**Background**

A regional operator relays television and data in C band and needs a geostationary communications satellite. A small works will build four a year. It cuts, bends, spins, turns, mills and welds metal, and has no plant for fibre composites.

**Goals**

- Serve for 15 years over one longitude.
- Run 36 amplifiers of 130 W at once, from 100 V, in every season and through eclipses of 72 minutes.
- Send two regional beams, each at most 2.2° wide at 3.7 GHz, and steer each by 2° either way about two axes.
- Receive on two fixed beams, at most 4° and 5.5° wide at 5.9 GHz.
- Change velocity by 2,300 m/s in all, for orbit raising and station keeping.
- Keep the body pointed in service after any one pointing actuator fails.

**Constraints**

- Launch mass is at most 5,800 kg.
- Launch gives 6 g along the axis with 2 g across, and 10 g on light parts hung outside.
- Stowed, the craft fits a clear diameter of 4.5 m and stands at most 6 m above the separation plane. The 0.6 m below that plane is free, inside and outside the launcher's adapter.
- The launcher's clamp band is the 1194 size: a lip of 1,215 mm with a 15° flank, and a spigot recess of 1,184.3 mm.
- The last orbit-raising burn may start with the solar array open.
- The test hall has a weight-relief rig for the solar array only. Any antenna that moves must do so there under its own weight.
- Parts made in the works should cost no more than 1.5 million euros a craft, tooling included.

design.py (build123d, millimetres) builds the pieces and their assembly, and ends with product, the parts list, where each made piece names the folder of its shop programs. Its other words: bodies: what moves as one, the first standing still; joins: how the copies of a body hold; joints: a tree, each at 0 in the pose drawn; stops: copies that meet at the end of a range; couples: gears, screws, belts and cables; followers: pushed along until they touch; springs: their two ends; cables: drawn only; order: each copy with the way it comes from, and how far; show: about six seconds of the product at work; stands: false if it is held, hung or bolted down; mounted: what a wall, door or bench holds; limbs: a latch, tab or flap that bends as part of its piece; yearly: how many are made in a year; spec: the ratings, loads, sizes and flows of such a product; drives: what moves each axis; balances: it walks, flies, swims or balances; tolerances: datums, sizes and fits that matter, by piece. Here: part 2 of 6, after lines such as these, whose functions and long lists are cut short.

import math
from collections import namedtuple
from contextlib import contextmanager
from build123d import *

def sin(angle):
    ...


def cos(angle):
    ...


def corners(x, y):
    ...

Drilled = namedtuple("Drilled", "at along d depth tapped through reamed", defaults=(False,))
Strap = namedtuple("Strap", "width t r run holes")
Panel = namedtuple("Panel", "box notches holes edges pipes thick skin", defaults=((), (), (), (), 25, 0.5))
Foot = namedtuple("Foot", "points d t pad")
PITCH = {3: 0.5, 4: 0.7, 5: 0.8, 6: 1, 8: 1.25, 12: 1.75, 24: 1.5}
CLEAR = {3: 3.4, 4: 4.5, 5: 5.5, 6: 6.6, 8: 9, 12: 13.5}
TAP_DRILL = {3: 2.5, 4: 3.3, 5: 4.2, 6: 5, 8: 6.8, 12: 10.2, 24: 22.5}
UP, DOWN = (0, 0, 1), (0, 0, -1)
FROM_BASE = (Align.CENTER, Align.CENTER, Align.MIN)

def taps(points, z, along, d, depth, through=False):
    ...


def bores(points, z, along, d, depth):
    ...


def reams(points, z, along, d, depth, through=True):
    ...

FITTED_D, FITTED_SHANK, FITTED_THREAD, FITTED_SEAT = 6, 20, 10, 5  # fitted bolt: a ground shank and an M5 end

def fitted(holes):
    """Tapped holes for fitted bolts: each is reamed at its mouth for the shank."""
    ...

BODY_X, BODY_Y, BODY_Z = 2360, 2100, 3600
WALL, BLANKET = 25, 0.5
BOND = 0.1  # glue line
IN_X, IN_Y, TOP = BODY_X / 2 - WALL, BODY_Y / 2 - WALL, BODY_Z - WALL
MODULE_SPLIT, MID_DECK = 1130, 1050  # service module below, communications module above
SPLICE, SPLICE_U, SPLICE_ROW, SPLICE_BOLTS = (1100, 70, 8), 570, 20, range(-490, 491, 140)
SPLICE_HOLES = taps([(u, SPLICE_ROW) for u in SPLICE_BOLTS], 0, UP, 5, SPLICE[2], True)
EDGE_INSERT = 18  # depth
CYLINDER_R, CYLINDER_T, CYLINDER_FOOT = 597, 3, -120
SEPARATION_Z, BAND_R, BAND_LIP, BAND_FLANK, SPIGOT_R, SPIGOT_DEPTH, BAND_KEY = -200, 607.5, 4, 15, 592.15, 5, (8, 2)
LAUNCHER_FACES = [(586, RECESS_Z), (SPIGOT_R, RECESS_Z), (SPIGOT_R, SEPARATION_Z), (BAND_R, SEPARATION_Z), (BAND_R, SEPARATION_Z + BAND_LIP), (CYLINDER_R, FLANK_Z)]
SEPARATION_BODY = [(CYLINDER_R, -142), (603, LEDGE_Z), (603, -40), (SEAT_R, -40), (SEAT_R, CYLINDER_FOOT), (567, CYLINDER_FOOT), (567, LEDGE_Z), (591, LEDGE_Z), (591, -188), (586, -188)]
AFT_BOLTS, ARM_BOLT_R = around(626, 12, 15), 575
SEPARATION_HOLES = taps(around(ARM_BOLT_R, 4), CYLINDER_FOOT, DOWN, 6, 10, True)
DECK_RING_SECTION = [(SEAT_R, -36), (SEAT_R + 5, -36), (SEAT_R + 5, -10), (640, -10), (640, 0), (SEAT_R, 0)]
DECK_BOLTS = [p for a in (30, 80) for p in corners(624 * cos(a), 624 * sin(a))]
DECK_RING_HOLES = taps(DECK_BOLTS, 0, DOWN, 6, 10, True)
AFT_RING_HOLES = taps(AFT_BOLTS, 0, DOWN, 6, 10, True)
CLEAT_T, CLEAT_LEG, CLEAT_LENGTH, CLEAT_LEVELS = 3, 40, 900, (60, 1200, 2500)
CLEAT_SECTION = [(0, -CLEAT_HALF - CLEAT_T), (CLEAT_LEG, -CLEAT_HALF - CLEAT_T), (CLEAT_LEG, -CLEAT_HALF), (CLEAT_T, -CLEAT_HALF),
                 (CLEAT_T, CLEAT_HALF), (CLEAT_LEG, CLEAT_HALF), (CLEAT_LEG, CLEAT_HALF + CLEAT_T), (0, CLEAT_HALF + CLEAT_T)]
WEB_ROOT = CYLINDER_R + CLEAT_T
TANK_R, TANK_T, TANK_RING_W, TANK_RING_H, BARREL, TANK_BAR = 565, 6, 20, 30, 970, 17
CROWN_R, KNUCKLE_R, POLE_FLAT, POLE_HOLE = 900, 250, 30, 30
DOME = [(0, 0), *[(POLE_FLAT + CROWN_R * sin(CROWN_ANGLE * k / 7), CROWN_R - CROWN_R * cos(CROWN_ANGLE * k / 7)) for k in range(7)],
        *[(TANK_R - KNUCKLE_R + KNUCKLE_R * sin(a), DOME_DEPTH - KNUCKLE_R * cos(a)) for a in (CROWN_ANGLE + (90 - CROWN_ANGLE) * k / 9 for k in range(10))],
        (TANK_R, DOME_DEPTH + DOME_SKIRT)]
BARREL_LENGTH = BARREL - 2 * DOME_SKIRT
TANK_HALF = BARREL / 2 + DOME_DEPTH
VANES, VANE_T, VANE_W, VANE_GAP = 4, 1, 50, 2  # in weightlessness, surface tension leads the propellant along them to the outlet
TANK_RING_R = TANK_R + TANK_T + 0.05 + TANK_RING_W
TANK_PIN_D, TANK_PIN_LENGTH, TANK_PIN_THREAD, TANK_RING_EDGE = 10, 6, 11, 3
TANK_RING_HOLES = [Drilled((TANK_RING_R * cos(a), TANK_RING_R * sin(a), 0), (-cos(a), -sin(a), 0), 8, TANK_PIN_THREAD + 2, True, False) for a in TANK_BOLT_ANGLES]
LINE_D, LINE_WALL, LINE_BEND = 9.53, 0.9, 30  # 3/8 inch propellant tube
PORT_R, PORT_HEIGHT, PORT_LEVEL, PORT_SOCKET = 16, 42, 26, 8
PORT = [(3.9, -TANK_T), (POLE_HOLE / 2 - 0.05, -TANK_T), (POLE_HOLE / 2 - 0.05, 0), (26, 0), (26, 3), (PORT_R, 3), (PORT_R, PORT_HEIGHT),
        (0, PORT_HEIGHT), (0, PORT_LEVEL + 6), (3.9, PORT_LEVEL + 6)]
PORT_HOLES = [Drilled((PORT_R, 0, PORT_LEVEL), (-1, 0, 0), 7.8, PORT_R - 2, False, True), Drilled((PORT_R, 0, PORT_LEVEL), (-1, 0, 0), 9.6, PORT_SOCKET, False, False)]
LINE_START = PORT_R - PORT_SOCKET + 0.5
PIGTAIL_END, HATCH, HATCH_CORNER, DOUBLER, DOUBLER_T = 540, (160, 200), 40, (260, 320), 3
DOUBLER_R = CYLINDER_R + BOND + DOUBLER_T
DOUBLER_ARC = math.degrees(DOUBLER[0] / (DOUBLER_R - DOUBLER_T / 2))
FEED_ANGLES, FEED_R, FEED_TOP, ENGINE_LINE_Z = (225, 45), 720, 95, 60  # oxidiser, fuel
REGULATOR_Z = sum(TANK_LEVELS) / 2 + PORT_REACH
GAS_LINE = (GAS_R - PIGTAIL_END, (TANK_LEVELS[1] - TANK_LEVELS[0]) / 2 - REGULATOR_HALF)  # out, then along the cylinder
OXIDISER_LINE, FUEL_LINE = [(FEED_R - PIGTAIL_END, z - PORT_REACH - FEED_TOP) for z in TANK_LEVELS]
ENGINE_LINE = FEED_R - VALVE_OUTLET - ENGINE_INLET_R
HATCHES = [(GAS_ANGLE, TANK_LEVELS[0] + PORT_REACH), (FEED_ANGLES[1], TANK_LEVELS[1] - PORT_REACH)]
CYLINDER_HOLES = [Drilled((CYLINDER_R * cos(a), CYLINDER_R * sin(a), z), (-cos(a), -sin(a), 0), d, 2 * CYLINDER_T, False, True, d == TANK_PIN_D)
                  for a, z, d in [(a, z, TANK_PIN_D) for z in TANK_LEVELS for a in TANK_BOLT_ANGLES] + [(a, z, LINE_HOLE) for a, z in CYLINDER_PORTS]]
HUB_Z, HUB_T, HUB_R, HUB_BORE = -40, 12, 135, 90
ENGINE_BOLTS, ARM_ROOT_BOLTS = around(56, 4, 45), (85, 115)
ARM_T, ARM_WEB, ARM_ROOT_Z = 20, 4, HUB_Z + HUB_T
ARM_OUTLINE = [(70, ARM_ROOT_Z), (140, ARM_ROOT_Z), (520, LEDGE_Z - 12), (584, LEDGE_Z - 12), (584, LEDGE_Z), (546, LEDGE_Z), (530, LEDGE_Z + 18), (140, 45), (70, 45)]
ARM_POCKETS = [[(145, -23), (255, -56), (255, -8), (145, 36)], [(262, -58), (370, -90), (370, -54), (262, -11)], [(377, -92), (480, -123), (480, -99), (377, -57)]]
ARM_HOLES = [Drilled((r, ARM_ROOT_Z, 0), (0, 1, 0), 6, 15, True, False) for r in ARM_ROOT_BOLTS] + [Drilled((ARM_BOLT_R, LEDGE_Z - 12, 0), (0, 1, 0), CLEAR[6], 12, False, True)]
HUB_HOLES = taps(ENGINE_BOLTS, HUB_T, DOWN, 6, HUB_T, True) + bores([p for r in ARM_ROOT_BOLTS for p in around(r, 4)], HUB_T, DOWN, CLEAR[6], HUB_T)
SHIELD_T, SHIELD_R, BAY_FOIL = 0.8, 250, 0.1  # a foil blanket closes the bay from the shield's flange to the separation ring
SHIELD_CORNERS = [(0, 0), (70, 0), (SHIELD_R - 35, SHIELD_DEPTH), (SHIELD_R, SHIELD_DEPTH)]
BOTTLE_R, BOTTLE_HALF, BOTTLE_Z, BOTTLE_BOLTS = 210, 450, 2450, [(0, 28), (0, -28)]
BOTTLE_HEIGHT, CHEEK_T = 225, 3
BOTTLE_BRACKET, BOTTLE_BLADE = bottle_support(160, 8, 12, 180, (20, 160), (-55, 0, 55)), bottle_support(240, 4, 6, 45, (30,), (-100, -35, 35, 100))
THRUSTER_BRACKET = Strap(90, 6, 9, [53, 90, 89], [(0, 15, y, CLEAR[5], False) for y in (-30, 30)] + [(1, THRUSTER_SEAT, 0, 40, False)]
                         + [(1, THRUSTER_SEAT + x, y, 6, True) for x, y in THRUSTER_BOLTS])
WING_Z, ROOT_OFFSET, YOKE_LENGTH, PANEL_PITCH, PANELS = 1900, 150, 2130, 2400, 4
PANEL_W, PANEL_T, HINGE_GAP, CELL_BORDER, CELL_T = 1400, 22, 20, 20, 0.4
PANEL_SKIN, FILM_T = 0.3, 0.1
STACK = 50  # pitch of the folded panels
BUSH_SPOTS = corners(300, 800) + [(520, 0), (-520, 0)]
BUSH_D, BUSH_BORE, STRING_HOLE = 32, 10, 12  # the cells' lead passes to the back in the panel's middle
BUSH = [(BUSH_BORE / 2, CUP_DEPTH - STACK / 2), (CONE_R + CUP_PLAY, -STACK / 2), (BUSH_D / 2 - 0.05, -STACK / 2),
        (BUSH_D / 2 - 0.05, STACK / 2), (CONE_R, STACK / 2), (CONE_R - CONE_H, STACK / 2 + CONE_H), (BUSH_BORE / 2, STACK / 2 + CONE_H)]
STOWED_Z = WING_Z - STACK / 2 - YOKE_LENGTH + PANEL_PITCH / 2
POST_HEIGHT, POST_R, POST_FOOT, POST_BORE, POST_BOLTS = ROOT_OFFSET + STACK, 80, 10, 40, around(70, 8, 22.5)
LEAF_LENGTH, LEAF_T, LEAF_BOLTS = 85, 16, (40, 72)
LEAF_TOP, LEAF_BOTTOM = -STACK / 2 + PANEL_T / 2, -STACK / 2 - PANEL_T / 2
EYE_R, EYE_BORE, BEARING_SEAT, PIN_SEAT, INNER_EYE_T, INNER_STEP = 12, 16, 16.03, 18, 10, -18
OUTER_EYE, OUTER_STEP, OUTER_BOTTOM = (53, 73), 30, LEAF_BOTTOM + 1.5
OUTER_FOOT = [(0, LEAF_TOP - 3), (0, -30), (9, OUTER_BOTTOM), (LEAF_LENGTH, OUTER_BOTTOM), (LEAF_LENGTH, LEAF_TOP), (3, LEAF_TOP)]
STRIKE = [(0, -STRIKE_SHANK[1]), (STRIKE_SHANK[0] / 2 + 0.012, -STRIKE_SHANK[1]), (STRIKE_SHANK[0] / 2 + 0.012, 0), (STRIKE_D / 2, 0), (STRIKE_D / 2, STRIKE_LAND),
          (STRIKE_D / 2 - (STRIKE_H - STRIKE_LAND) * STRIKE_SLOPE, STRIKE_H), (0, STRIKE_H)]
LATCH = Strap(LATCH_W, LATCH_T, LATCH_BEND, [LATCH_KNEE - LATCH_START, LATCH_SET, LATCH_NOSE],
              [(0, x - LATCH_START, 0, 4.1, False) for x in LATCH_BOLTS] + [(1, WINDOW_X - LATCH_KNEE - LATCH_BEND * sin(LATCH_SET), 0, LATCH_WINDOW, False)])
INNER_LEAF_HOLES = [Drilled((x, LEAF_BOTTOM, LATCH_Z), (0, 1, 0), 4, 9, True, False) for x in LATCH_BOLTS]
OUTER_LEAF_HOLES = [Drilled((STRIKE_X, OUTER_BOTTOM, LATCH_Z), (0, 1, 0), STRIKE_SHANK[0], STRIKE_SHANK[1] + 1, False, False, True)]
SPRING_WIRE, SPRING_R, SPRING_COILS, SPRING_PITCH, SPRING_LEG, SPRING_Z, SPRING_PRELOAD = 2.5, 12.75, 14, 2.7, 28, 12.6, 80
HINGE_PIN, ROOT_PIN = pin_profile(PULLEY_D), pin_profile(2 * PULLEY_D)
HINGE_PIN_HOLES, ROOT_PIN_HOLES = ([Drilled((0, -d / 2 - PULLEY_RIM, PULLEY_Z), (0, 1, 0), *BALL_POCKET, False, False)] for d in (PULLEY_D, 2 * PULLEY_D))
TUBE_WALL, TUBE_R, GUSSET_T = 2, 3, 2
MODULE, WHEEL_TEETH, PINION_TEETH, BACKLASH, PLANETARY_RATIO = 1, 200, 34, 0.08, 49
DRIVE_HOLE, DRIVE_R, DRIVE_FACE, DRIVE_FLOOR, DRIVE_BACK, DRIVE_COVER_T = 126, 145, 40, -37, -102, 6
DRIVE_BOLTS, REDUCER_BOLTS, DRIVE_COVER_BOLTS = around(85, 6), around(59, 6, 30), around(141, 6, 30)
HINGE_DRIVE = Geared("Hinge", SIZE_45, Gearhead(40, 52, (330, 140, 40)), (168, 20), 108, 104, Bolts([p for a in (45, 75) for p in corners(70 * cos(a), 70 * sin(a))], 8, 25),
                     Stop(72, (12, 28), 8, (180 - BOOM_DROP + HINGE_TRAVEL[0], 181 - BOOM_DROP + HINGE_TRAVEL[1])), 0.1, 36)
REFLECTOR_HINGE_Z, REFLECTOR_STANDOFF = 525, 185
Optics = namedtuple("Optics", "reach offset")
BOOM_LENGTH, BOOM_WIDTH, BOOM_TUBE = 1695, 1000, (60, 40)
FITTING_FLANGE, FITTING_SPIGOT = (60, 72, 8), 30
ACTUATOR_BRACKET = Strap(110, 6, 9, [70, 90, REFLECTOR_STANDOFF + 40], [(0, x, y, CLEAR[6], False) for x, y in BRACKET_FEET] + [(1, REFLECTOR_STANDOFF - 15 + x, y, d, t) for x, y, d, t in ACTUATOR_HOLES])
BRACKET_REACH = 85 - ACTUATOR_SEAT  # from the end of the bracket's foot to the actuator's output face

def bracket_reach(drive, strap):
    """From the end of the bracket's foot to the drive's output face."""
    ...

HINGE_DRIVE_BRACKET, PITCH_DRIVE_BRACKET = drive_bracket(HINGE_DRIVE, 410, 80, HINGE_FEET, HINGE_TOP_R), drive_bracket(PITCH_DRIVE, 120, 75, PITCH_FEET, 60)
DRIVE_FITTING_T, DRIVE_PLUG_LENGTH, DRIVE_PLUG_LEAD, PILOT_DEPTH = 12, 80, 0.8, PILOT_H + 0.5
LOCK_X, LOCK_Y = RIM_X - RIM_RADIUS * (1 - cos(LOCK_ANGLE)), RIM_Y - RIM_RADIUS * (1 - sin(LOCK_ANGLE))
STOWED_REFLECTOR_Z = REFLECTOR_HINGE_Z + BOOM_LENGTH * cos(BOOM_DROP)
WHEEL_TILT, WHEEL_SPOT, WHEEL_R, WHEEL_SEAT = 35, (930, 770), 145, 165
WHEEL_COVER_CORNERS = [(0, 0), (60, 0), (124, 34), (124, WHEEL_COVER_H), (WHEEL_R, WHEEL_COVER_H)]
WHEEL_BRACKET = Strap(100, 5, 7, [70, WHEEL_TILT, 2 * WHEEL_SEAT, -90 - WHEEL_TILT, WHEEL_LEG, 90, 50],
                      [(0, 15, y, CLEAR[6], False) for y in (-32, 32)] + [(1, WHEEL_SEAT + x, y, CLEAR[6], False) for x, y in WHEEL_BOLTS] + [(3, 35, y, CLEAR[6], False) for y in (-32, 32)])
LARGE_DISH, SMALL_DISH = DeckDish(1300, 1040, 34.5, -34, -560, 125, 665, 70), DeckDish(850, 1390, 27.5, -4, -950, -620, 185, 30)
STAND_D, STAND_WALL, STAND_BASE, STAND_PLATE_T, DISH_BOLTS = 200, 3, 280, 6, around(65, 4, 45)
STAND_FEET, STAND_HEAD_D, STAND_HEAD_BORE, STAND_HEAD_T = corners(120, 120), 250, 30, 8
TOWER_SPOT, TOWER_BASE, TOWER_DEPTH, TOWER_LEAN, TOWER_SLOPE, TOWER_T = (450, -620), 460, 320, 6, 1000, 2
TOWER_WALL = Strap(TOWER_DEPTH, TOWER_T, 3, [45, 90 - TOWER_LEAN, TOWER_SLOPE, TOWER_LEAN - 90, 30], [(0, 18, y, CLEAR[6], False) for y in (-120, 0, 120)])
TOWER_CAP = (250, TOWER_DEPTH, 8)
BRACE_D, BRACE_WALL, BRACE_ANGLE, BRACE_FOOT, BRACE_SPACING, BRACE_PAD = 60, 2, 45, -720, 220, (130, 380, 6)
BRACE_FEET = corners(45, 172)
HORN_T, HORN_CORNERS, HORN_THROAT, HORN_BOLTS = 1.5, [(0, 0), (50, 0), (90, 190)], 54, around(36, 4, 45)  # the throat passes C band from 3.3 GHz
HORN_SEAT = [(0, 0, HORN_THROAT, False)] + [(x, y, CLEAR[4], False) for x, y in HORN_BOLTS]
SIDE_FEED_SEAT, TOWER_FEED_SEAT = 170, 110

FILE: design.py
SIDE_FEED_BRACKET = Strap(110, 6, 9, [80, 90, 210, -60, 220], [(0, x, y, CLEAR[5], False) for x in (15, 55) for y in (-38, 38)] + [(2, SIDE_FEED_SEAT + x, y, d, t) for x, y, d, t in HORN_SEAT])
LARGE_FEED_BRACKET, SMALL_FEED_BRACKET = (
    Strap(100, 5, 7, [60, angle, 160], [(0, 15, y, CLEAR[5], False) for y in (-30, 30)] + [(1, TOWER_FEED_SEAT + x, y, d, t) for x, y, d, t in HORN_SEAT]) for angle in (68, 54))
TOWER_FEEDS = [("Large feed bracket", LARGE_FEED_BRACKET, Pos(10, 45) * Rot(0, 0, 145)), ("Small feed bracket", SMALL_FEED_BRACKET, Pos(0, -85) * Rot(0, 0, 177))]
MAST_D, MAST_WALL, MAST_LENGTH, MAST_BASE, MAST_FEET = 120, 2, 480, 190, corners(75, 75)
# The star trackers lean north and south, out of the Sun's path
TRACKER_CANT, TRACKER_SEAT, TRACKER_BOLTS = 40, 95, corners(70, 70)
TRACKER_LEG = 2 * TRACKER_SEAT * sin(TRACKER_CANT) - 19 * cos(TRACKER_CANT)  # brings both feet to one level
TRACKER_BRACKET = Strap(170, 5, 7, [50, TRACKER_CANT, 2 * TRACKER_SEAT, -90 - TRACKER_CANT, TRACKER_LEG, 90, 50],
                        [(k, x, y, CLEAR[5], False) for k, x in ((0, 15), (3, 35)) for y in (-60, 60)] + [(1, TRACKER_SEAT, 0, 20, False)] + [(1, TRACKER_SEAT + x, y, 5, True) for x, y in TRACKER_BOLTS])

# ---------------------------------------------------------------- equipment
UNIT_FOOT = 6
UNITS = {  # length, width, height, slices
    "Output multiplexer": (1080, 170, 150, 19), "Input multiplexer": (1080, 170, 130, 20), "Receiver": (220, 180, 110, 4),
    "Power conditioning unit": (560, 360, 240, 12), "Power distribution unit": (560, 360, 200, 8),
    "Computer": (300, 260, 220, 7), "Remote unit": (300, 260, 180, 6), "Command transponder": (280, 220, 110, 4),
    "Gyro package": (280, 260, 190, 2), "Wheel drive unit": (280, 260, 150, 4), "Switch matrix": (420, 300, 140, 6), "Payload interface unit": (320, 260, 160, 6)}
AMPLIFIER, BATTERY, CELL_D, CELL_PITCH, CELL_H = (520, 150), 320, 89, 92, 290
AMPLIFIER_ROWS = [1250, 1450, 1650, 2050, 2300, 2550, 2800, 3050, 3300]
AMPLIFIER_U, BATTERY_COLUMNS, BATTERY_V = 700, (-940, -600, -260, 260, 600, 940), 700
POWER_UNITS, POWER_U, POWER_V = ("Power conditioning unit", "Power distribution unit"), 680, 300  # each lies on three heat pipes of a service wall
HEAT_PIPE = (2200, 30)
MIRROR_T, SUN_SENSOR = 0.2, (800, 2925)
MIRRORS = {"Repeater": (360, 1180, 1100, 3560), "Service": (-1100, 40, 1100, 1040)}  # the repeater wall has two fields
# The drive box holds two like boards, one for each set of windings. Its sockets' pigtails are plugged into them before the lid goes on.
BOX, BOX_WALL, BOX_FLOOR, BOX_EAR, BOX_CORNER, BOX_BOSS, LID_T = (220, 200, 54), 8, 3, 18, 11, 9, 2
BOARD, BOARD_T, BOARD_CORNER, BOARD_Z, BOARD_BOLTS, BOARD_SPACER = (190, 130), 1.6, 3, 10, corners(88, 58), 20
BOARD_LEVELS = (BOARD_Z, BOARD_Z + BOARD_T + BOARD_SPACER)
LID_BOLTS, BOX_FEET = corners(60, BOX[1] / 2 - BOX_WALL / 2), corners(BOX[0] / 2 + BOX_EAR / 2, 80)
MOTOR_PORTS, SUPPLY_PORTS, BOX_PORT_Z, BOX_SOCKET_D, BOX_SOCKET_H = (-66, -22, 22, 66), (-40, 40), 26, 24, 14
BOX_PORTS = [Drilled((x, side * BOX[1] / 2, BOX_PORT_Z), (0, -side, 0), BOX_SOCKET_D, BOX_WALL, True, True) for side, ports in ((-1, MOTOR_PORTS), (1, SUPPLY_PORTS)) for x in ports]
BOX_HOLES = taps(LID_BOLTS, BOX[2], DOWN, 3, 8) + taps(BOARD_BOLTS, BOARD_Z, DOWN, 3, BOARD_Z, True) + bores(BOX_FEET, UNIT_FOOT, DOWN, CLEAR[5], UNIT_FOOT) + BOX_PORTS


# ---------------------------------------------------------------- shared geometry
def lead_in(profile, size=0.5):
    """A turned profile with a chamfer on each square outside corner."""
    area = sum(a[0] * b[1] - a[1] * b[0] for a, b in zip(profile, profile[1:] + profile[:1]))
    out = []
    for before, p, after in zip(profile[-1:] + profile[:-1], profile, profile[1:] + profile[:1]):
        a, b = Vector(before) - Vector(p), Vector(after) - Vector(p)
        if p[0] > 0 and a.cross(b).Z * area < 0 and abs(a.get_angle(b) - 90) < 1 and min(a.length, b.length) > 2.2 * size:
            out += [tuple(Vector(p) + v.normalized() * size)[:2] for v in (a, b)]
        else:
            out.append(p)
    return out


def eased(line, radius):
    """A mandrel's line with its sharp corners rounded."""
    out = line[:1]
    for before, p, after in zip(line, line[1:], line[2:]):
        a, b = (math.degrees(math.atan2(q[1] - o[1], q[0] - o[0])) for o, q in ((before, p), (p, after)))
        if abs(b - a) < 15:
            out.append(p)
            continue
        r, back = math.copysign(radius, b - a), radius * math.tan(math.radians(abs(b - a) / 2))
        centre = (p[0] - back * cos(a) - r * sin(a), p[1] - back * sin(a) + r * cos(a))
        count = math.ceil(abs(b - a) / 12)
        out += [(centre[0] + r * sin(t), centre[1] - r * cos(t)) for t in (a + (b - a) * k / count for k in range(count + 1))]
    return out + line[-1:]


def outside_of(line, t):
    """The outer face of a shell of thickness t that lies on this line."""
    slopes = [math.degrees(math.atan2(b[1] - a[1], b[0] - a[0])) for a, b in zip(line, line[1:])]
    return [(r + t * sin((a + b) / 2) / cos((b - a) / 2), z - t * cos((a + b) / 2) / cos((b - a) / 2))
            for (r, z), a, b in zip(line, slopes[:1] + slopes, slopes + slopes[-1:])]


def shell_profile(line, t, hole=0):
    line = [(hole / 2, 0), *line[1:]]
    return line + outside_of(line, t)[::-1]


def sag(optics, x, y):
    """Height of an offset paraboloid over the plane that touches its middle."""
    s, c = sin(optics.offset), cos(optics.offset)
    linear, square = 4 * optics.reach * c + 2 * x * s * c, (x * c) ** 2 + y ** 2
    return 2 * square / (linear + math.sqrt(linear ** 2 - 4 * s * s * square))


def paraboloid(optics, half):
    """A square of that surface."""
    grid = [half * (k / 15 - 1) for k in range(31)]
    return Face.make_surface_from_array_of_points([[(x, y, sag(optics, x, y)) for y in grid] for x in grid], tol=0.001, min_deg=2, max_deg=2)


def deck_optics(dish):
    return Optics(dish.reach, -dish.tilt)


SHIELD, HORN, WHEEL_COVER = eased(SHIELD_CORNERS, 6), eased(HORN_CORNERS, 6), eased(WHEEL_COVER_CORNERS, 5)


def flats(strap):
    """Where each straight of a strap begins: x along it, z from its underside to its top."""
    places = [Location()]
    for length, angle in zip(strap.run[::2], strap.run[1::2]):
        centre = strap.t + strap.r if angle > 0 else -strap.r
        places.append(places[-1] * Pos(length, 0, centre) * Rot(0, -angle, 0) * Pos(0, 0, -centre))
    return places


def strap_holes(strap):
    """A strap's holes, drilled from its top."""
    faces = flats(strap)
    return [Drilled(tuple((faces[k] * Pos(x, y, strap.t)).position), tuple(-Plane(faces[k]).z_dir), d, strap.t, tapped, True) for k, x, y, d, tapped in strap.holes]


def cheek_outline(strap, *straights):
    """A cheek closes a bent bracket's side, from these straights down to its foot."""
    faces = flats(strap)
    top = [(p.X, p.Z) for k in straights for x in (0, strap.run[2 * k]) for p in [(faces[k] * Pos(x, 0, 1)).position]]
    return [(top[0][0], 1), *top, (top[-1][0], 1)]


def moved(place, points):
    return [tuple((place * Pos(*p)).position)[:2] for p in points]


def seat(u, v, turn, top, thick=WALL):
    """A place on a panel's top or bottom face, with z away from the panel."""
    return Pos(u, v, thick * top) * Rot(0 if top else 180, 0, 0) * Rot(0, 0, turn)


def pad(length, width):
    return (-length / 2, -width / 2, length / 2, width / 2)


def strap_foot(strap, d, *on):
    faces = flats(strap)
    points = [p for k, x, y, *_ in strap.holes if k in (0, *on) for p in moved(faces[k], [(x, y)])]
    return Foot(points, d, strap.t, (0, -strap.width / 2, strap.run[0] + strap.r + strap.t, strap.width / 2))


# ---------------------------------------------------------------- what stands on the panels
TOWER_WALLS = [Rot(0, 0, a) * Pos(-TOWER_BASE / 2 - TOWER_WALL.run[0], 0) for a in (0, 180)]
TOWER_HEIGHT = flats(TOWER_WALL)[2].position.Z + TOWER_T
TOWER_FACE = TOWER_WALLS[0] * flats(TOWER_WALL)[1] * Pos(0, 0, TOWER_T)  # outer face of the west wall
TOWER_SIDE = [(side * x, z) for side in (1, -1) for x, _, z in [(TOWER_FACE * Pos(s, 0)).position for s in (0, TOWER_SLOPE)[::side]]]
TOWER_CAP_HOLES = taps([p for _, strap, place in TOWER_FEEDS for p in moved(place, strap_foot(strap, 5).points)], TOWER_CAP[2], DOWN, 5, TOWER_CAP[2], True)
BRACE_START = Vector(BRACE_FOOT, 0, BRACE_PAD[2])
BRACE_LENGTH = (BRACE_START - TOWER_FACE.position).dot(Plane(TOWER_FACE).z_dir) / sin(90 - TOWER_LEAN - BRACE_ANGLE)
BOOM_END_Y, BOOM_DRIVE_Y = BOOM_WIDTH / 2 + FITTING_FLANGE[2], BOOM_WIDTH / 2 + DRIVE_FITTING_T
BOTTLE_SUPPORTS = [(piece, strap, Rot(0, 0, a) * Pos(-BOTTLE_HALF - strap_foot(strap, 6).pad[2], 0)) for piece, strap, a in (("Bottle bracket", BOTTLE_BRACKET, 180), ("Bottle blade", BOTTLE_BLADE, 0))]
BOTTLE_HEEL = strap_foot(BOTTLE_BRACKET, 6).pad[2] - 1
BOTTLE_CHEEK = [(5, 1), (BOTTLE_HEEL, 1), (BOTTLE_HEEL, BOTTLE_HEIGHT), (BOTTLE_HEEL - 15, BOTTLE_HEIGHT), (5, 15)]
WHEEL_CHEEK = cheek_outline(WHEEL_BRACKET, 1, 2)
HINGE_BRACKETS = [(Pos(-BOOM_DRIVE_Y - bracket_reach(HINGE_DRIVE, HINGE_DRIVE_BRACKET), 0), HINGE_DRIVE_BRACKET), (Rot(0, 0, 180) * Pos(-BOOM_END_Y - BRACKET_REACH, 0), ACTUATOR_BRACKET)]
FEET = {
    **{name: Foot(corners(l / 2 - 10, w / 2 - 15), 5, UNIT_FOOT, pad(l, w)) for name, (l, w, *_) in UNITS.items()},
    **{name: Foot([p for y in (30, 90, 165) for p in corners(UNITS[name][0] / 2 - 10, y)], 5, UNIT_FOOT, pad(*UNITS[name][:2])) for name in POWER_UNITS},
    "Tube amplifier": Foot(corners(AMPLIFIER[0] / 2 - 10, 60), 5, UNIT_FOOT, pad(*AMPLIFIER)),
    "Battery pack": Foot(corners(BATTERY / 2 - 10, BATTERY / 2 - 10), 6, 8, pad(BATTERY, BATTERY)),
    "Pressure control module": Foot(corners(130, 130), 5, UNIT_FOOT, pad(280, 280)),
    "Latch valve module": Foot(corners(40, 70), 5, UNIT_FOOT, pad(100, 160)),
    "Earth sensor": Foot(corners(85, 65), 5, UNIT_FOOT, pad(190, 150)),
    "Star tracker": Foot(TRACKER_BOLTS, 5, UNIT_FOOT, pad(160, 160)),
    "Tracker bracket": strap_foot(TRACKER_BRACKET, 5, 3)._replace(pad=(0, -TRACKER_BRACKET.width / 2, (flats(TRACKER_BRACKET)[3] * Pos(50, 0)).position.X, TRACKER_BRACKET.width / 2)),
    "Fill and drain valve": Foot([(26, 0), (-26, 0)], 5, UNIT_FOOT, pad(68, 40)),
    "Umbilical socket": Foot(corners(32, 32), 5, UNIT_FOOT, pad(80, 80)),
    "Sun sensor": Foot([(45, 0), (-45, 0)], 5, UNIT_FOOT, pad(110, 70)),
    "Safe plug": Foot([(45, 0), (-45, 0)], 5, UNIT_FOOT, pad(110, 60)),
    "Launch lock": Foot([(38, 0), (-38, 0)], 5, UNIT_FOOT, pad(96, 56)),
    "Hold-down": Foot(POST_BOLTS, 6, POST_FOOT, pad(2 * POST_R, 2 * POST_R)),
    "Drive electronics": Foot(BOX_FEET, 5, UNIT_FOOT, pad(BOX[0] + 2 * BOX_EAR, BOX[1])),
    "Thruster": strap_foot(THRUSTER_BRACKET, 5),
    "Side feed": strap_foot(SIDE_FEED_BRACKET, 5),
    "Wheel": strap_foot(WHEEL_BRACKET, 6, 3),
    "Helium bottle": Foot([p for _, strap, place in BOTTLE_SUPPORTS for p in moved(place, strap_foot(strap, 6).points)], 6, None, None),
    "Reflector": Foot([p for place, strap in HINGE_BRACKETS for p in moved(place, strap_foot(strap, 6).points)], 6, None, None),
    "Large dish": Foot(STAND_FEET, 6, STAND_PLATE_T, pad(STAND_BASE, STAND_BASE)),
    "Small dish": Foot(STAND_FEET, 6, STAND_PLATE_T, pad(STAND_BASE, STAND_BASE)),
    "Tower": Foot([p for w in TOWER_WALLS for p in moved(w, strap_foot(TOWER_WALL, 6).points)], 6, TOWER_T, pad(TOWER_BASE + 2 * TOWER_WALL.run[0], TOWER_DEPTH + 2 * TOWER_T)),
    "Braces": Foot(BRACE_FEET, 6, BRACE_PAD[2], pad(*BRACE_PAD[:2])),
    "Command antenna": Foot(MAST_FEET, 6, STAND_PLATE_T, pad(MAST_BASE, MAST_BASE)),
}
REGULATOR_U, WEB_U = 860, 890
HOLD_DOWNS = [("Hold-down", u, STOWED_Z + v, 0, False) for u, v in BUSH_SPOTS]
# On each deck two thrusters push east and west, and two north and south: every pair lies across the centre of mass
EARTH_THRUSTERS = [("Thruster", 1080, 980, 0, True), ("Thruster", -1080, 950, 90, True), ("Thruster", -1080, -980, 180, True), ("Thruster", 1080, -950, -90, True)]
AFT_THRUSTERS = [("Thruster", 1080, 950, -90, False), ("Thruster", -1080, 980, 180, False), ("Thruster", -1080, -950, 90, False), ("Thruster", 1080, -980, 0, False)]
SERVICE_VALVES = [(-900, -450), (900, 450), (-900, -300), (900, 300), (900, -350)]  # on the aft deck: oxidiser and fuel fill, their vents, helium

# Sun sensors on the east, west, Earth and aft faces follow the Sun round the day; the umbilicals reach the separation plane
# Each mount: what (or what on the first and on the second of two panels), u, v, turn, on the panel's top face.
MOUNTS = {
    "Repeater wall": [*[("Tube amplifier", side * AMPLIFIER_U, v, 90 - 90 * side, True) for side in (1, -1) for v in AMPLIFIER_ROWS],
                      ("Output multiplexer", 290, 2730, 90, True), ("Input multiplexer", -290, 2730, 90, True),
                      ("Receiver", 290, 1375, 90, True), ("Receiver", -290, 1375, 90, True),
                      *[("Sun sensor", side * SUN_SENSOR[0], SUN_SENSOR[1], 0, False) for side in (1, -1)], *[m for m in HOLD_DOWNS if m[2] > MODULE_SPLIT]],
    "Service wall": [*[("Battery pack", u, BATTERY_V, 0, True) for u in BATTERY_COLUMNS], (POWER_UNITS, POWER_U, POWER_V, 0, True),
                     ("Safe plug", -870, 450, 0, False), *[m for m in HOLD_DOWNS if m[2] < MODULE_SPLIT]],
    "Side wall": [("Thruster", 860, 85, 90, False), ("Thruster", -860, 85, 90, False), ("Thruster", 940, 2650, 0, False), ("Sun sensor", 250, 200, 0, False),
                  *[("Launch lock", u, STOWED_REFLECTOR_Z + v, 0, False) for u, v in corners(LOCK_Y, LOCK_X)], ("Reflector", 0, REFLECTOR_HINGE_Z, 0, False)],
    "Wide web": [("Computer", WEB_U, 780, 90, False), ("Remote unit", WEB_U, 330, 90, False),
                 ("Drive electronics", WEB_U, 1560, 0, True), ("Command transponder", WEB_U + 40, 2100, 90, True), (("Pressure control module", None), REGULATOR_U, REGULATOR_Z, 0, True),
                 ((None, "Switch matrix"), WEB_U, 3100, 90, True), (("Gyro package", "Wheel drive unit"), WEB_U, 1580, 90, False),
                 ("Helium bottle", WEB_U, BOTTLE_Z, 90, False), ("Payload interface unit", WEB_U, 3230, 90, False)],
    "Middle deck": [("Wheel", *WHEEL_SPOT, 225, True)],
    "Aft deck": [*[("Latch valve module", FEED_R * cos(a), FEED_R * sin(a), a, True) for a in FEED_ANGLES],
                 *AFT_THRUSTERS, ("Tracker bracket", 560, 980, 90, False), ("Tracker bracket", -560, -980, -90, False), ("Command antenna", -720, 720, 0, False),
                 *[("Fill and drain valve", u, v, 0, False) for u, v in SERVICE_VALVES], ("Sun sensor", 720, -720, 0, False),
                 ("Umbilical socket", 200, 760, 0, False), ("Umbilical socket", -200, -760, 0, False)],
    "Earth deck": [*EARTH_THRUSTERS, ("Sun sensor", 800, 720, 0, True),
                   ("Earth sensor", 600, 700, 0, True), ("Earth sensor", 300, 700, 0, True), ("Command antenna", 900, -250, 0, True),
                   ("Side feed", 930, 0, 0, True), ("Side feed", -930, 0, 180, True), ("Tower", *TOWER_SPOT, 0, True),
                   ("Braces", TOWER_SPOT[0] + BRACE_FOOT, TOWER_SPOT[1], 0, True),
                   ("Small dish", SMALL_DISH.x, SMALL_DISH.y, 0, True), ("Large dish", LARGE_DISH.x, LARGE_DISH.y, 0, True)],
}

# ---------------------------------------------------------------- sandwich panels
HALF = WALL / 2
MID_LEVEL, TOP_LEVEL = MID_DECK + HALF, TOP + HALF
# At 6 g along the launch axis, no screw of a wall carries more than 700 N
DECK_EDGE_X, DECK_EDGE_Y, MID_EDGE_X, MID_EDGE_Y = range(-1050, 1051, 300), range(-750, 751, 300), range(120, 1021, 180), range(120, 841, 180)
SERVICE_PIPES = [v + step for v in (POWER_V, BATTERY_V) for step in (-60, 0, 60)]
WIDE_WEB_V, WALL_EDGE_V, DRIVE_NOTCH = range(75, 3551, 125), range(100, 3551, 200), 165
NARROW_WEB_V = [v for v in WIDE_WEB_V if abs(v - WING_Z) > DRIVE_NOTCH + 20 and all(abs(v - pipe) > 24 for pipe in AMPLIFIER_ROWS + SERVICE_PIPES)]
WEB_FEET = {"Narrow web": (760, 950), "Wide web": (830, 1060)}
DECK_TO_WEB = [(0, s * r) for r in WEB_FEET["Narrow web"] for s in (1, -1)] + [(s * r, 0) for r in WEB_FEET["Wide web"] for s in (1, -1)]
SPLICE_SCREWS = [(s * SPLICE_U + u, MODULE_SPLIT + SPLICE_ROW) for s in (1, -1) for u in SPLICE_BOLTS]
# A bought core is centred on its skins, and its inserts stray by 0.1 % of their distance from its middle. So the skins have windows over the inserts' flanges,
# and each row of wall screws has round holes near the middle of the core that it goes into, and slots along the row beyond. The spools under
# the screws' heads are set in the lay-up, on pins through both skins
CORE_STRAY, ROUND_REACH, INSERT_ROOM, SIDE_INSERT_ROOM = 0.001, 150, 3.5, 4.5
WALL_SCREW_LENGTH, WASHER_D, WASHER_T = 40, 10, 1  # a captive washer spans the slot


def slot_travel(from_middle):
    return math.ceil(2 * CORE_STRAY * (abs(from_middle) - ROUND_REACH))


def deck_row(us, v, middle=0):
    return [(u, v, slot_travel(u - middle), 0) for u in us]


def upright_row(u, vs, low, high, middle=BODY_Z / 2):
    return [(u, v, slot_travel(v - middle), 90) for v in vs if low < v < high]


def middle_deck_rows(us, half_width):
    return [screw for s in (1, -1) for screw in deck_row([s * u for u in us], MID_LEVEL, s * half_width / 2)]


WALL_SCREWS = {  # u, v, and the slot's travel and angle
    "Repeater wall": deck_row(DECK_EDGE_X, TOP_LEVEL) + upright_row(0, NARROW_WEB_V, MODULE_SPLIT, BODY_Z),
    "Service wall": deck_row(DECK_EDGE_X, HALF) + middle_deck_rows(MID_EDGE_X, IN_X) + upright_row(0, NARROW_WEB_V, 0, MODULE_SPLIT),
    "Side wall": [screw for s in (1, -1) for low, high in ((0, MODULE_SPLIT), (MODULE_SPLIT, BODY_Z)) for screw in upright_row(s * (IN_Y + HALF), WALL_EDGE_V, low, high, (low + high) / 2)]
    + deck_row(DECK_EDGE_Y, HALF) + deck_row(DECK_EDGE_Y, TOP_LEVEL) + upright_row(0, WIDE_WEB_V, 0, BODY_Z) + middle_deck_rows(MID_EDGE_Y, IN_Y)}
PANEL_SCREWS = {**{name: [screw[:2] for screw in row] for name, row in WALL_SCREWS.items()}, "Aft deck": DECK_TO_WEB, "Earth deck": DECK_TO_WEB}
PANEL_SCREWS["Repeater wall"] += SPLICE_SCREWS
# Where the screws go into a ring or a strip, the skins' holes place the panel, and the spools are bored wider
SPOOL_ROOM = 1.5
WIDE_SPOOLS = {"Aft deck": (AFT_BOLTS, 6), "Earth deck": (DECK_BOLTS, 6), "Middle deck": (DECK_BOLTS[::4], 6), "Repeater wall": (SPLICE_SCREWS, 5)}
RING_NOTCHES = [(WEB_ROOT - 1, z - 40, 644, z + 2) for z in (MID_DECK, TOP)]
DECK_EDGES = [(u, s * IN_Y, (0, -s)) for u in DECK_EDGE_X for s in (1, -1)] + [(s * IN_X, v, (-s, 0)) for v in DECK_EDGE_Y for s in (1, -1)]
HARNESS_D, HARNESS_U, HARNESS_LEVELS, RISERS = 130, 700, (140, 900, 1400, 3400), ((1060, 340), (180, 840))
LEAD_D, SOCKET_HOLE, RADIO_HOLE, TRUNK_SPOT = 60, 20, (730, 2730, 170), (1030, 220)
CABLE_HOLES = {"Side wall": [(-760, 520), (760, 520), (860, 260), (-860, 260), (760, 2660)], "Aft deck": [*corners(900, 900), (560, 820), (-560, -820)],
               "Earth deck": [*corners(900, 900), (860, -700), (460, -400)]}
TRUNK_HOLE = 100  # passes a WR229 waveguide of 61.4 x 32.3 with its CMR229 flange of 80 x 51
TRUNK_HOLES = {"Earth deck": [(s * TRUNK_SPOT[0], s * TRUNK_SPOT[1], TRUNK_HOLE) for s in (1, -1)]}
WIRED_FROM_BELOW = ("Hold-down", "Launch lock", "Sun sensor", "Safe plug", "Earth sensor", "Command antenna", "Fill and drain valve", "Umbilical socket")


def web(name, end, levels, notches=(), holes=()):
    return Panel((WEB_ROOT, WALL, end, TOP), [*RING_NOTCHES, *notches], [*[(HARNESS_U, v, HARNESS_D) for v in HARNESS_LEVELS], *holes],
                 [(end, v, (-1, 0)) for v in levels] + [(u, v, (0, way)) for u in WEB_FEET[name] for v, way in ((WALL, 1), (TOP, -1))])


def wall_edges(low, high):
    return [(s * IN_X, v, (-s, 0)) for v in WALL_EDGE_V if low < v < high for s in (1, -1)]


PANEL = {
    "Repeater wall": Panel((-IN_X, MODULE_SPLIT, IN_X, BODY_Z), (), [(0, WING_Z, DRIVE_HOLE)] + [(u, WING_Z + v, CLEAR[6]) for u, v in DRIVE_BOLTS], wall_edges(MODULE_SPLIT, BODY_Z), AMPLIFIER_ROWS),
    "Service wall": Panel((-IN_X, 0, IN_X, MODULE_SPLIT), (), (), wall_edges(0, MODULE_SPLIT), SERVICE_PIPES),
    "Side wall": Panel((-BODY_Y / 2, 0, BODY_Y / 2, BODY_Z)),
    "Aft deck": Panel(pad(2 * IN_X, 2 * IN_Y), (), [(0, 0, 2 * CYLINDER_R + 2)] + [(u, v, CLEAR[6]) for u, v in AFT_BOLTS], DECK_EDGES),
    "Earth deck": Panel(pad(2 * IN_X, 2 * IN_Y), (), [(u, v, CLEAR[6]) for u, v in DECK_BOLTS], DECK_EDGES),
    "Middle deck": Panel((HALF + 0.5, HALF + 0.5, IN_X, IN_Y), (), [(0, 0, 2 * CYLINDER_R + 2), *[(u, v, HARNESS_D) for u, v in RISERS]] + [(u, v, CLEAR[6]) for u, v in DECK_BOLTS if u > 0 and v > 0],
                         [(u, IN_Y, (0, -1)) for u in MID_EDGE_X] + [(IN_X, v, (-1, 0)) for v in MID_EDGE_Y]),
    "Narrow web": web("Narrow web", IN_Y, NARROW_WEB_V, [(720, WING_Z - DRIVE_NOTCH, IN_Y + 1, WING_Z + DRIVE_NOTCH)], [RADIO_HOLE]),
    "Wide web": web("Wide web", IN_X, WIDE_WEB_V),
    "Solar panel": Panel(pad(PANEL_W, PANEL_PITCH - 2 * HINGE_GAP), (), [(0, 0, STRING_HOLE)] + [(u, v, BUSH_D) for u, v in BUSH_SPOTS],
                         [(u, v, (-math.copysign(1, u), 0)) for s in LEAF_BOLTS for u, v in corners(PANEL_W / 2, PANEL_PITCH / 2 - s)], (), PANEL_T, PANEL_SKIN),
}


def kinds(what):
    return what if isinstance(what, tuple) else (what, what)


def inserts(name):
    """The potted inserts (u, v, d) that run through a panel."""
    return sorted({(round(u, 2), round(v, 2), FEET[kind].d) for what, *place in MOUNTS.get(name, ()) for kind in kinds(what) if kind
                   for u, v in moved(seat(*place), FEET[kind].points)})


def edge_inserts(name):
    panel = PANEL[name]
    holes = [Drilled((u, v, panel.thick / 2 - panel.skin), (*way, 0), 5, EDGE_INSERT, True, False) for u, v, way in panel.edges]
    return fitted(holes) if name == "Solar panel" else holes


def lead_holes(name):
    return [(u, v, LEAD_D) for u, v in CABLE_HOLES.get(name, ())] + TRUNK_HOLES.get(name, []) \
        + [(u, v, SOCKET_HOLE) for what, u, v, *_ in MOUNTS.get(name, ()) if what in WIRED_FROM_BELOW]


def blanket_windows(*names, top=False):
    """Rectangles (u0, v0, u1, v1) that a blanket leaves open for the feet on these panels."""
    windows = []
    for kind, *place in (m for name in names for m in MOUNTS[name] if m[4] == top):
        pads = [(where, strap_foot(strap, 6).pad) for where, strap in HINGE_BRACKETS] if kind == "Reflector" else [(Location(), FEET[kind].pad)]
        for where, box in pads:
            us, vs = zip(*moved(seat(*place) * where, [box[:2], box[2:]]))
            windows.append((min(us) - 3, min(vs) - 3, max(us) + 3, max(vs) + 3))
    return windows


# ---------------------------------------------------------------- features that many pieces share
def turn(profile, mode=Mode.ADD):
    with BuildSketch(Plane.XZ) as section:
        Polygon(*profile, align=None)
    revolve(section.sketch, Axis.Z, mode=mode)


def rod(d, z0, z1, at=(0, 0), mode=Mode.ADD):
    with Locations((*at, (z0 + z1) / 2)):
        Cylinder(d / 2, abs(z1 - z0), mode=mode)


def ring(bore, d, z0, z1):
    turn([(bore / 2, z0), (d / 2, z0), (d / 2, z1), (bore / 2, z1)])


def block(length, width, z0, z1, at=(0, 0), mode=Mode.ADD):
    with Locations((*at, (z0 + z1) / 2)):
        Box(length, width, abs(z1 - z0), mode=mode)


def drill(holes):
    """Threads are plain at their major diameter; a blind one has its tap drill's run-out below it, and a blind reamed hole the drill's point."""
    for size in dict.fromkeys(hole[2:] for hole in holes):
        d, depth, tapped, through, reamed = size
        with Locations(*[Plane(Vector(hole.at) - 2 * Vector(hole.along), z_dir=hole.along).location for hole in holes if hole[2:] == size]):
            Cylinder(d / 2, depth + (3 if through else 2), align=FROM_BASE, mode=Mode.SUBTRACT)
            if tapped and not through:
                Cylinder(TAP_DRILL[d] / 2, depth + 2 + 2 * PITCH[d], align=FROM_BASE, mode=Mode.SUBTRACT)
            if reamed and not through:
                with Locations((0, 0, depth + 2)):
                    Cone(d / 2, 0, 0.3 * d, align=FROM_BASE, mode=Mode.SUBTRACT)


def cut_out(rounds=(), windows=()):
    """Sketch of round holes (u, v, d) and rectangular windows (u0, v0, u1, v1)."""
    with BuildSketch() as cuts:
        for d in sorted({d for *_, d in rounds}):
            with Locations(*[(u, v) for u, v, size in rounds if size == d]):
                Circle(d / 2)
        for u0, v0, u1, v1 in windows:
            with Locations((u0, v0)):
                Rectangle(u1 - u0, v1 - v0, align=Align.MIN)
    return cuts.sketch


def plate(length, width, t, holes=(), corner=6):
    with BuildPart() as part:
        with BuildSketch():
            RectangleRounded(length, width, corner)
        extrude(amount=t)
        drill(holes)
    return part.part


def cut_sheet(outline, t):
    with BuildPart() as part:
        with BuildSketch():
            Polygon(*outline, align=None)
        extrude(amount=t)
    return part.part


def turned(profile, holes=(), chamfer_size=0.5):
    with BuildPart() as part:
        turn(lead_in(profile, chamfer_size))
        drill(holes)
    return part.part


def spun(line, t, hole=0, holes=()):
    with BuildPart() as part:
        turn(shell_profile(line, t, hole))
        drill(holes)
    return part.part


def bent(strap):
    faces = flats(strap)
    with BuildPart() as part:
        with BuildSketch(Plane.XZ):
            with BuildLine():
                point = lambda k, x, z: Plane.XZ.to_local_coords((faces[k] * Pos(x, 0, z)).position)
                for z in (0, strap.t):
                    for k, length in enumerate(strap.run[::2]):
                        straight = Line(point(k, 0, z), point(k, length, z))
                        if k + 1 < len(faces):
                            TangentArc(straight @ 1, point(k + 1, 0, z), tangent=straight % 1)
                for k, x in ((0, 0), (-1, strap.run[-1])):
                    Line(point(k, x, 0), point(k, x, strap.t))
            make_face()
        extrude(amount=strap.width / 2, both=True)
        drill(strap_holes(strap))
    return part.part


def mitre(x, angle, side):
    """Saws the piece off at x, beyond it toward side; the cut leans by angle in plan."""
    split(bisect_by=Plane((x, 0, 0), z_dir=(side * cos(angle), -side * sin(angle), 0)), keep=Keep.BOTTOM)


def box_tube(width, height, start, end, angle=0, holes=()):
    with BuildPart() as part:
        with BuildSketch(Plane.YZ.offset(start - width)):
            RectangleRounded(width, height, TUBE_R)
            RectangleRounded(width - 2 * TUBE_WALL, height - 2 * TUBE_WALL, TUBE_R - TUBE_WALL, mode=Mode.SUBTRACT)
        extrude(amount=end - start + 2 * width)
        mitre(start, angle, -1)
        mitre(end, angle, 1)
        drill(holes)
    return part.part


def round_tube(d, wall, length, start_angle=0, end_angle=0):
    with BuildPart() as part:
        with BuildSketch(Plane.YZ.offset(-d)):
            Circle(d / 2)
            Circle(d / 2 - wall, mode=Mode.SUBTRACT)
        extrude(amount=length + 2 * d)
        mitre(0, start_angle, -1)
        mitre(length, end_angle, 1)
    return part.part


def elbow(out, along):
    with BuildPart() as part:
        with BuildLine() as path:
            FilletPolyline((0, 0), (out, 0), (out, along), radius=LINE_BEND)
        with BuildSketch(Plane.YZ):
            Circle(LINE_D / 2)
            Circle(LINE_D / 2 - LINE_WALL, mode=Mode.SUBTRACT)
        sweep(path=path.line)
    return part.part


def hoop(section, holes):
    with BuildPart() as part:
        turn(section)
        drill(holes)
    return part.part


def toothed(teeth):
    """A face with involute teeth of 20 degrees, one of them on +x."""
    pitch_r = MODULE * teeth / 2
    radii = (pitch_r - 1.25 * MODULE, pitch_r, pitch_r + MODULE)
    involute = lambda r: math.tan(a := math.acos(min(pitch_r * cos(20) / r, 1))) - a
    half = lambda r: math.degrees(math.pi / 2 / teeth - BACKLASH / 2 / pitch_r - involute(r) + involute(pitch_r))
    flank = lambda k, side: [(r * cos(360 * k / teeth + side * half(r)), r * sin(360 * k / teeth + side * half(r))) for r in radii]
    edges = []
    for k in range(teeth):
        rising, falling = flank(k, -1), flank(k, 1)
        edges += [Edge.make_three_point_arc(*rising), Edge.make_line(rising[2], falling[2]), Edge.make_three_point_arc(*falling[::-1]), Edge.make_line(falling[0], flank(k + 1, -1)[0])]
    return Face(Wire(edges))


# ---------------------------------------------------------------- structure
def panel_sketch(name, insert_room=0):
    panel = PANEL[name]
    u0, v0, u1, v1 = panel.box
    rounds = [*panel.holes, *lead_holes(name), *[(u, v, CLEAR[5]) for u, v in PANEL_SCREWS.get(name, ())], *[(u, v, d + insert_room) for u, v, d in inserts(name)]]
    cuts = cut_out(rounds, panel.notches)
    with BuildSketch() as outline:
        with Locations((u0, v0)):
            Rectangle(u1 - u0, v1 - v0, align=Align.MIN)
        add(cuts, mode=Mode.SUBTRACT)
        for travel, angle in sorted({screw[2:] for screw in WALL_SCREWS.get(name, ()) if screw[2]}):
            with Locations(*[screw[:2] for screw in WALL_SCREWS[name] if screw[2:] == (travel, angle)]):
                SlotCenterToCenter(travel, CLEAR[5], rotation=angle, mode=Mode.SUBTRACT)
        if name == "Middle deck":  # slot for the fuel line
            with Locations((FEED_R * cos(45) - 50, FEED_R * sin(45) - 50)):
                SlotOverall(190, 40, rotation=45, mode=Mode.SUBTRACT)
    return outline.sketch


def skin(name):
    outline = panel_sketch(name, SIDE_INSERT_ROOM if name == "Side wall" else INSERT_ROOM)
    with BuildPart() as part:
        extrude(outline, PANEL[name].skin, UP)
    return part.part


def core(name):
    """Honeycomb is bought cut to size; its inserts, the spools under screw heads, the blocks at hinges and the potted edges of cable holes are drawn as plain holes"""
    panel, outline = PANEL[name], panel_sketch(name)
    depth = panel.thick - 2 * panel.skin
    with BuildPart() as part:
        extrude(outline, depth, UP)
        if panel.pipes:
            with BuildSketch():
                with Locations(*[(0, v) for v in panel.pipes]):
                    SlotCenterToCenter(HEAT_PIPE[0], HEAT_PIPE[1] + 2 * BOND)
            extrude(amount=depth, mode=Mode.SUBTRACT)
        if name in WIDE_SPOOLS:
            points, d = WIDE_SPOOLS[name]
            drill(bores(points, 0, UP, d + SPOOL_ROOM, depth))
        drill(edge_inserts(name))
    return part.part


def blanket(box, names, heads=(), windows=(), top=False):
    rounds = [(u, v, 14) for name in names for u, v in PANEL_SCREWS[name]] + [h for name in names for h in lead_holes(name)] + list(heads)
    cuts = cut_out(rounds, [*blanket_windows(*names, top=top), *windows])
    with BuildPart() as part:
        with BuildSketch():
            with Locations(box[:2]):
                Rectangle(box[2] - box[0], box[3] - box[1], align=Align.MIN)
            add(cuts, mode=Mode.SUBTRACT)
        extrude(amount=BLANKET)
    return part.part


def make_repeater_wall_skin():
    return skin("Repeater wall")


def make_service_wall_skin():
    return skin("Service wall")


def make_side_wall_skin():
    return skin("Side wall")


def make_aft_deck_skin():
    return skin("Aft deck")


def make_earth_deck_skin():
    return skin("Earth deck")


def make_middle_deck_skin():
    return skin("Middle deck")


def make_narrow_web_skin():
    return skin("Narrow web")


def make_wide_web_skin():
    return skin("Wide web")


def make_solar_panel_skin():
    return skin("Solar panel")


def make_radiator_blanket():
    fields = [*MIRRORS.values(), [side * size for side, size in zip((-1, 1, -1, 1), MIRRORS["Repeater"])]]
    windows = [(min(u0, u1) - 1, v0 - 1, max(u0, u1) + 1, v1 + 1) for u0, v0, u1, v1 in fields]
    return blanket((-BODY_X / 2, 0, BODY_X / 2, BODY_Z), ("Repeater wall", "Service wall"), [(0, WING_Z, 200)], windows)


def make_side_blanket():
    return blanket((-BODY_Y / 2 - BLANKET, 0, BODY_Y / 2 + BLANKET, BODY_Z), ("Side wall",))


def make_aft_blanket():
    return blanket(pad(BODY_X + 2 * BLANKET, BODY_Y + 2 * BLANKET), ("Aft deck",), [(0, 0, 1310)])


def make_earth_blanket():
    return blanket(pad(BODY_X + 2 * BLANKET, BODY_Y + 2 * BLANKET), ("Earth deck",), [(u, v, 16) for u, v in DECK_BOLTS], top=True)


def make_bay_blanket():
    with BuildPart() as part:
        ring(2 * SHIELD_R - 50, 2 * SPIGOT_R - 1, 0, BAY_FOIL)
    return part.part


def make_splice_strip():
    return plate(*SPLICE, SPLICE_HOLES)


def make_separation_ring():
    with BuildPart() as part:
        turn(LAUNCHER_FACES + SEPARATION_BODY)
        block(40, BAND_KEY[0], SEPARATION_Z - 1, SEPARATION_Z + BAND_KEY[1], (CYLINDER_R, 0), Mode.SUBTRACT)
        drill(SEPARATION_HOLES)
    return part.part


def make_aft_deck_ring():
    return hoop(DECK_RING_SECTION, AFT_RING_HOLES)


def make_deck_ring():
    return hoop(DECK_RING_SECTION, DECK_RING_HOLES)


def hatch(angle, z):
    with BuildSketch(Plane((0, 0, z), x_dir=(-sin(angle), cos(angle), 0), z_dir=(cos(angle), sin(angle), 0))) as window:
        RectangleRounded(*HATCH, HATCH_CORNER)
    extrude(window.sketch, DOUBLER_R + 1, mode=Mode.SUBTRACT)


def make_central_cylinder():
    with BuildPart() as part:
        ring(2 * (CYLINDER_R - CYLINDER_T), 2 * CYLINDER_R, CYLINDER_FOOT, TOP - 1)
        for angle, z in HATCHES:
            hatch(angle, z)
        drill(CYLINDER_HOLES)
    return part.part


def make_hatch_doubler():
    with BuildPart() as part:
        with BuildSketch(Plane.XZ):
            with Locations((DOUBLER_R - DOUBLER_T / 2, 0)):
                Rectangle(DOUBLER_T, DOUBLER[1])
        revolve(axis=Axis.Z, revolution_arc=DOUBLER_ARC)
        hatch(DOUBLER_ARC / 2, 0)
    return part.part


def make_web_cleat():
    return cut_sheet(CLEAT_SECTION, CLEAT_LENGTH)


# ---------------------------------------------------------------- propulsion
def make_tank_dome():
    return spun(DOME, TANK_T, POLE_HOLE)


def make_tank_barrel():
    with BuildPart() as part:
        ring(2 * TANK_R, 2 * (TANK_R + TANK_T), -BARREL_LENGTH / 2, BARREL_LENGTH / 2)
    return part.part


def make_tank_ring():
    with BuildPart() as part:
        with BuildSketch(Plane.XZ):
            with Locations((TANK_RING_R - TANK_RING_W / 2, 0)):
                RectangleRounded(TANK_RING_W, TANK_RING_H, TANK_RING_EDGE)
        revolve(axis=Axis.Z)
        drill(TANK_RING_HOLES)
    return part.part


def make_tank_vane():
    """Welded along the barrel, it follows the dome down to the sponge."""
    outer, inner = ([(r, z - TANK_HALF) for r, z in outside_of(DOME, -gap)[3:]] for gap in (VANE_GAP, VANE_W))
    top = BARREL_LENGTH / 2 - 10
    return cut_sheet([*outer, (TANK_R, -top), (TANK_R, top), (TANK_R - VANE_W / 2, top), *inner[::-1]], VANE_T)


def make_tank_port():
    with BuildPart() as part:
        turn(lead_in(PORT))
        drill(PORT_HOLES)
        with Locations(Plane((PORT_R - PORT_SOCKET, 0, PORT_LEVEL), z_dir=(-1, 0, 0))):  # the socket ends in the drill's point
            Cone(4.8, 0, 2.9, align=FROM_BASE, mode=Mode.SUBTRACT)
    return part.part


def make_tank_pigtail():
    return round_tube(LINE_D, LINE_WALL, PIGTAIL_END - LINE_START)


def make_gas_line():
    return elbow(*GAS_LINE)


def make_oxidiser_line():
    return elbow(*OXIDISER_LINE)


def make_fuel_line():
    return elbow(*FUEL_LINE)


def make_engine_line():
    return round_tube(LINE_D, LINE_WALL, ENGINE_LINE)

def make_engine_hub():
    with BuildPart() as part:
        ring(HUB_BORE, 2 * HUB_R, 0, HUB_T)
        drill(HUB_HOLES)
    return part.part


def arm_outline():
    with BuildSketch() as outline:
        Polygon(*ARM_OUTLINE, align=None)
        fillet([v for v in outline.vertices() if v.X in (140, 530, 546)], 8)
    return outline.sketch


def arm_pockets():
    with BuildSketch() as pockets:
        for points in ARM_POCKETS:
            Polygon(*points, align=None)
        fillet(pockets.vertices(), 5.5)
    return pockets.sketch


def make_thrust_arm():
    outline, pockets = arm_outline(), arm_pockets()
    with BuildPart() as part:
        extrude(outline, ARM_T / 2, both=True)
        for side in (1, -1):
            extrude(Pos(0, 0, side * ARM_WEB / 2) * pockets, ARM_T, (0, 0, side), mode=Mode.SUBTRACT)
        drill(ARM_HOLES)
    return part.part


SHIELD_HOLES = bores(ENGINE_BOLTS, 0, DOWN, CLEAR[6], SHIELD_T)


def make_heat_shield():
    return spun(SHIELD, SHIELD_T, HUB_BORE, SHIELD_HOLES)


def make_bottle_bracket():
    return bent(BOTTLE_BRACKET)


def make_bottle_cheek():
    return cut_sheet(BOTTLE_CHEEK, CHEEK_T)


def make_bottle_blade():
    return bent(BOTTLE_BLADE)


def make_tracker_bracket():
    return bent(TRACKER_BRACKET)


def make_thruster_bracket():
    return bent(THRUSTER_BRACKET)


# ---------------------------------------------------------------- wings
def inner_leaf_outline():
    with BuildSketch() as outline:
        Polygon((0, 0), (0, LEAF_BOTTOM), (-LEAF_LENGTH, LEAF_BOTTOM), (-LEAF_LENGTH, LEAF_TOP), (-EYE_R, LEAF_TOP), (-EYE_R, 0), align=None)
        Circle(EYE_R)
        fillet([v for v in outline.vertices() if math.dist((v.X, v.Y), (-EYE_R, LEAF_TOP)) < 0.01], 5)
        fillet([v for v in outline.vertices() if math.dist((v.X, v.Y), (0, -EYE_R)) < 0.01], 3.1)
    return outline.sketch


def make_inner_leaf():
    outline = inner_leaf_outline()
    with BuildPart() as part:
        extrude(outline, LEAF_T, UP)
        block(60, 100, INNER_EYE_T, LEAF_T + 1, (INNER_STEP + 30, 0), Mode.SUBTRACT)
        drill(bores([(0, 0)], INNER_EYE_T, DOWN, BEARING_SEAT, INNER_EYE_T) + reams([(-s, -STACK / 2) for s in LEAF_BOLTS], LEAF_T, DOWN, FITTED_D, LEAF_T) + INNER_LEAF_HOLES)
    return part.part


def outer_eye_outline():
    with BuildSketch() as outline:
        with BuildLine():
            left, right = (EYE_R * cos(203.58), EYE_R * sin(203.58)), (EYE_R * cos(43.73), EYE_R * sin(43.73))
            Polyline(left, *OUTER_FOOT[1:3], (OUTER_STEP, OUTER_BOTTOM), (OUTER_STEP, LEAF_TOP), right)
            ThreePointArc(right, (0, EYE_R), left)
        make_face()
    return outline.sketch


def make_outer_leaf():
    eye = outer_eye_outline()
    with BuildPart() as part:
        with BuildSketch():
            Polygon(*OUTER_FOOT, align=None)
        extrude(amount=OUTER_EYE[0])
        block(100, 100, LEAF_T, OUTER_EYE[1], (OUTER_STEP + 50, 0), Mode.SUBTRACT)
        extrude(Pos(0, 0, OUTER_EYE[0]) * eye, OUTER_EYE[1] - OUTER_EYE[0], UP)
        drill(bores([(0, 0)], OUTER_EYE[1], DOWN, PIN_SEAT, OUTER_EYE[1] - OUTER_EYE[0]) + reams([(s, -STACK / 2) for s in LEAF_BOLTS], LEAF_T, DOWN, FITTED_D, LEAF_T) + OUTER_LEAF_HOLES)
    return part.part


def make_hinge_pin():
    return turned(HINGE_PIN, HINGE_PIN_HOLES, 0.4)


def make_root_pin():
    return turned(ROOT_PIN, ROOT_PIN_HOLES, 0.4)


def make_hinge_spring():
    """The coils are drawn as a plain ring"""
    with BuildPart() as part:
        ring(2 * SPRING_R - SPRING_WIRE, 2 * SPRING_R + SPRING_WIRE, -SPRING_WIRE / 2, SPRING_COILS * SPRING_PITCH + SPRING_WIRE / 2)
        for side, z in ((-1, 0), (1, SPRING_COILS * SPRING_PITCH)):
            with BuildSketch(Plane((0, -SPRING_R, z), z_dir=(side, 0, 0))):
                Circle(SPRING_WIRE / 2 - 0.02)
            extrude(amount=SPRING_LEG)
    return part.part


def make_hinge_latch():
    return bent(LATCH)


def make_latch_strike():
    return turned(STRIKE, chamfer_size=0.3)


def make_panel_bush():
    return turned(BUSH)


def cell_field(t, margin):
    with BuildPart() as part:
        block(PANEL_W - 2 * (CELL_BORDER - margin), PANEL_PITCH - 2 * (HINGE_GAP + CELL_BORDER - margin), 0, t)
        drill(bores(BUSH_SPOTS, t, DOWN, BUSH_D + 8 - 2 * margin, t))
    return part.part


def make_panel_film():
    with BuildPart() as part:
        add(cell_field(FILM_T, 2))
        drill(bores([(0, 0)], FILM_T, DOWN, STRING_HOLE, FILM_T))
    return part.part
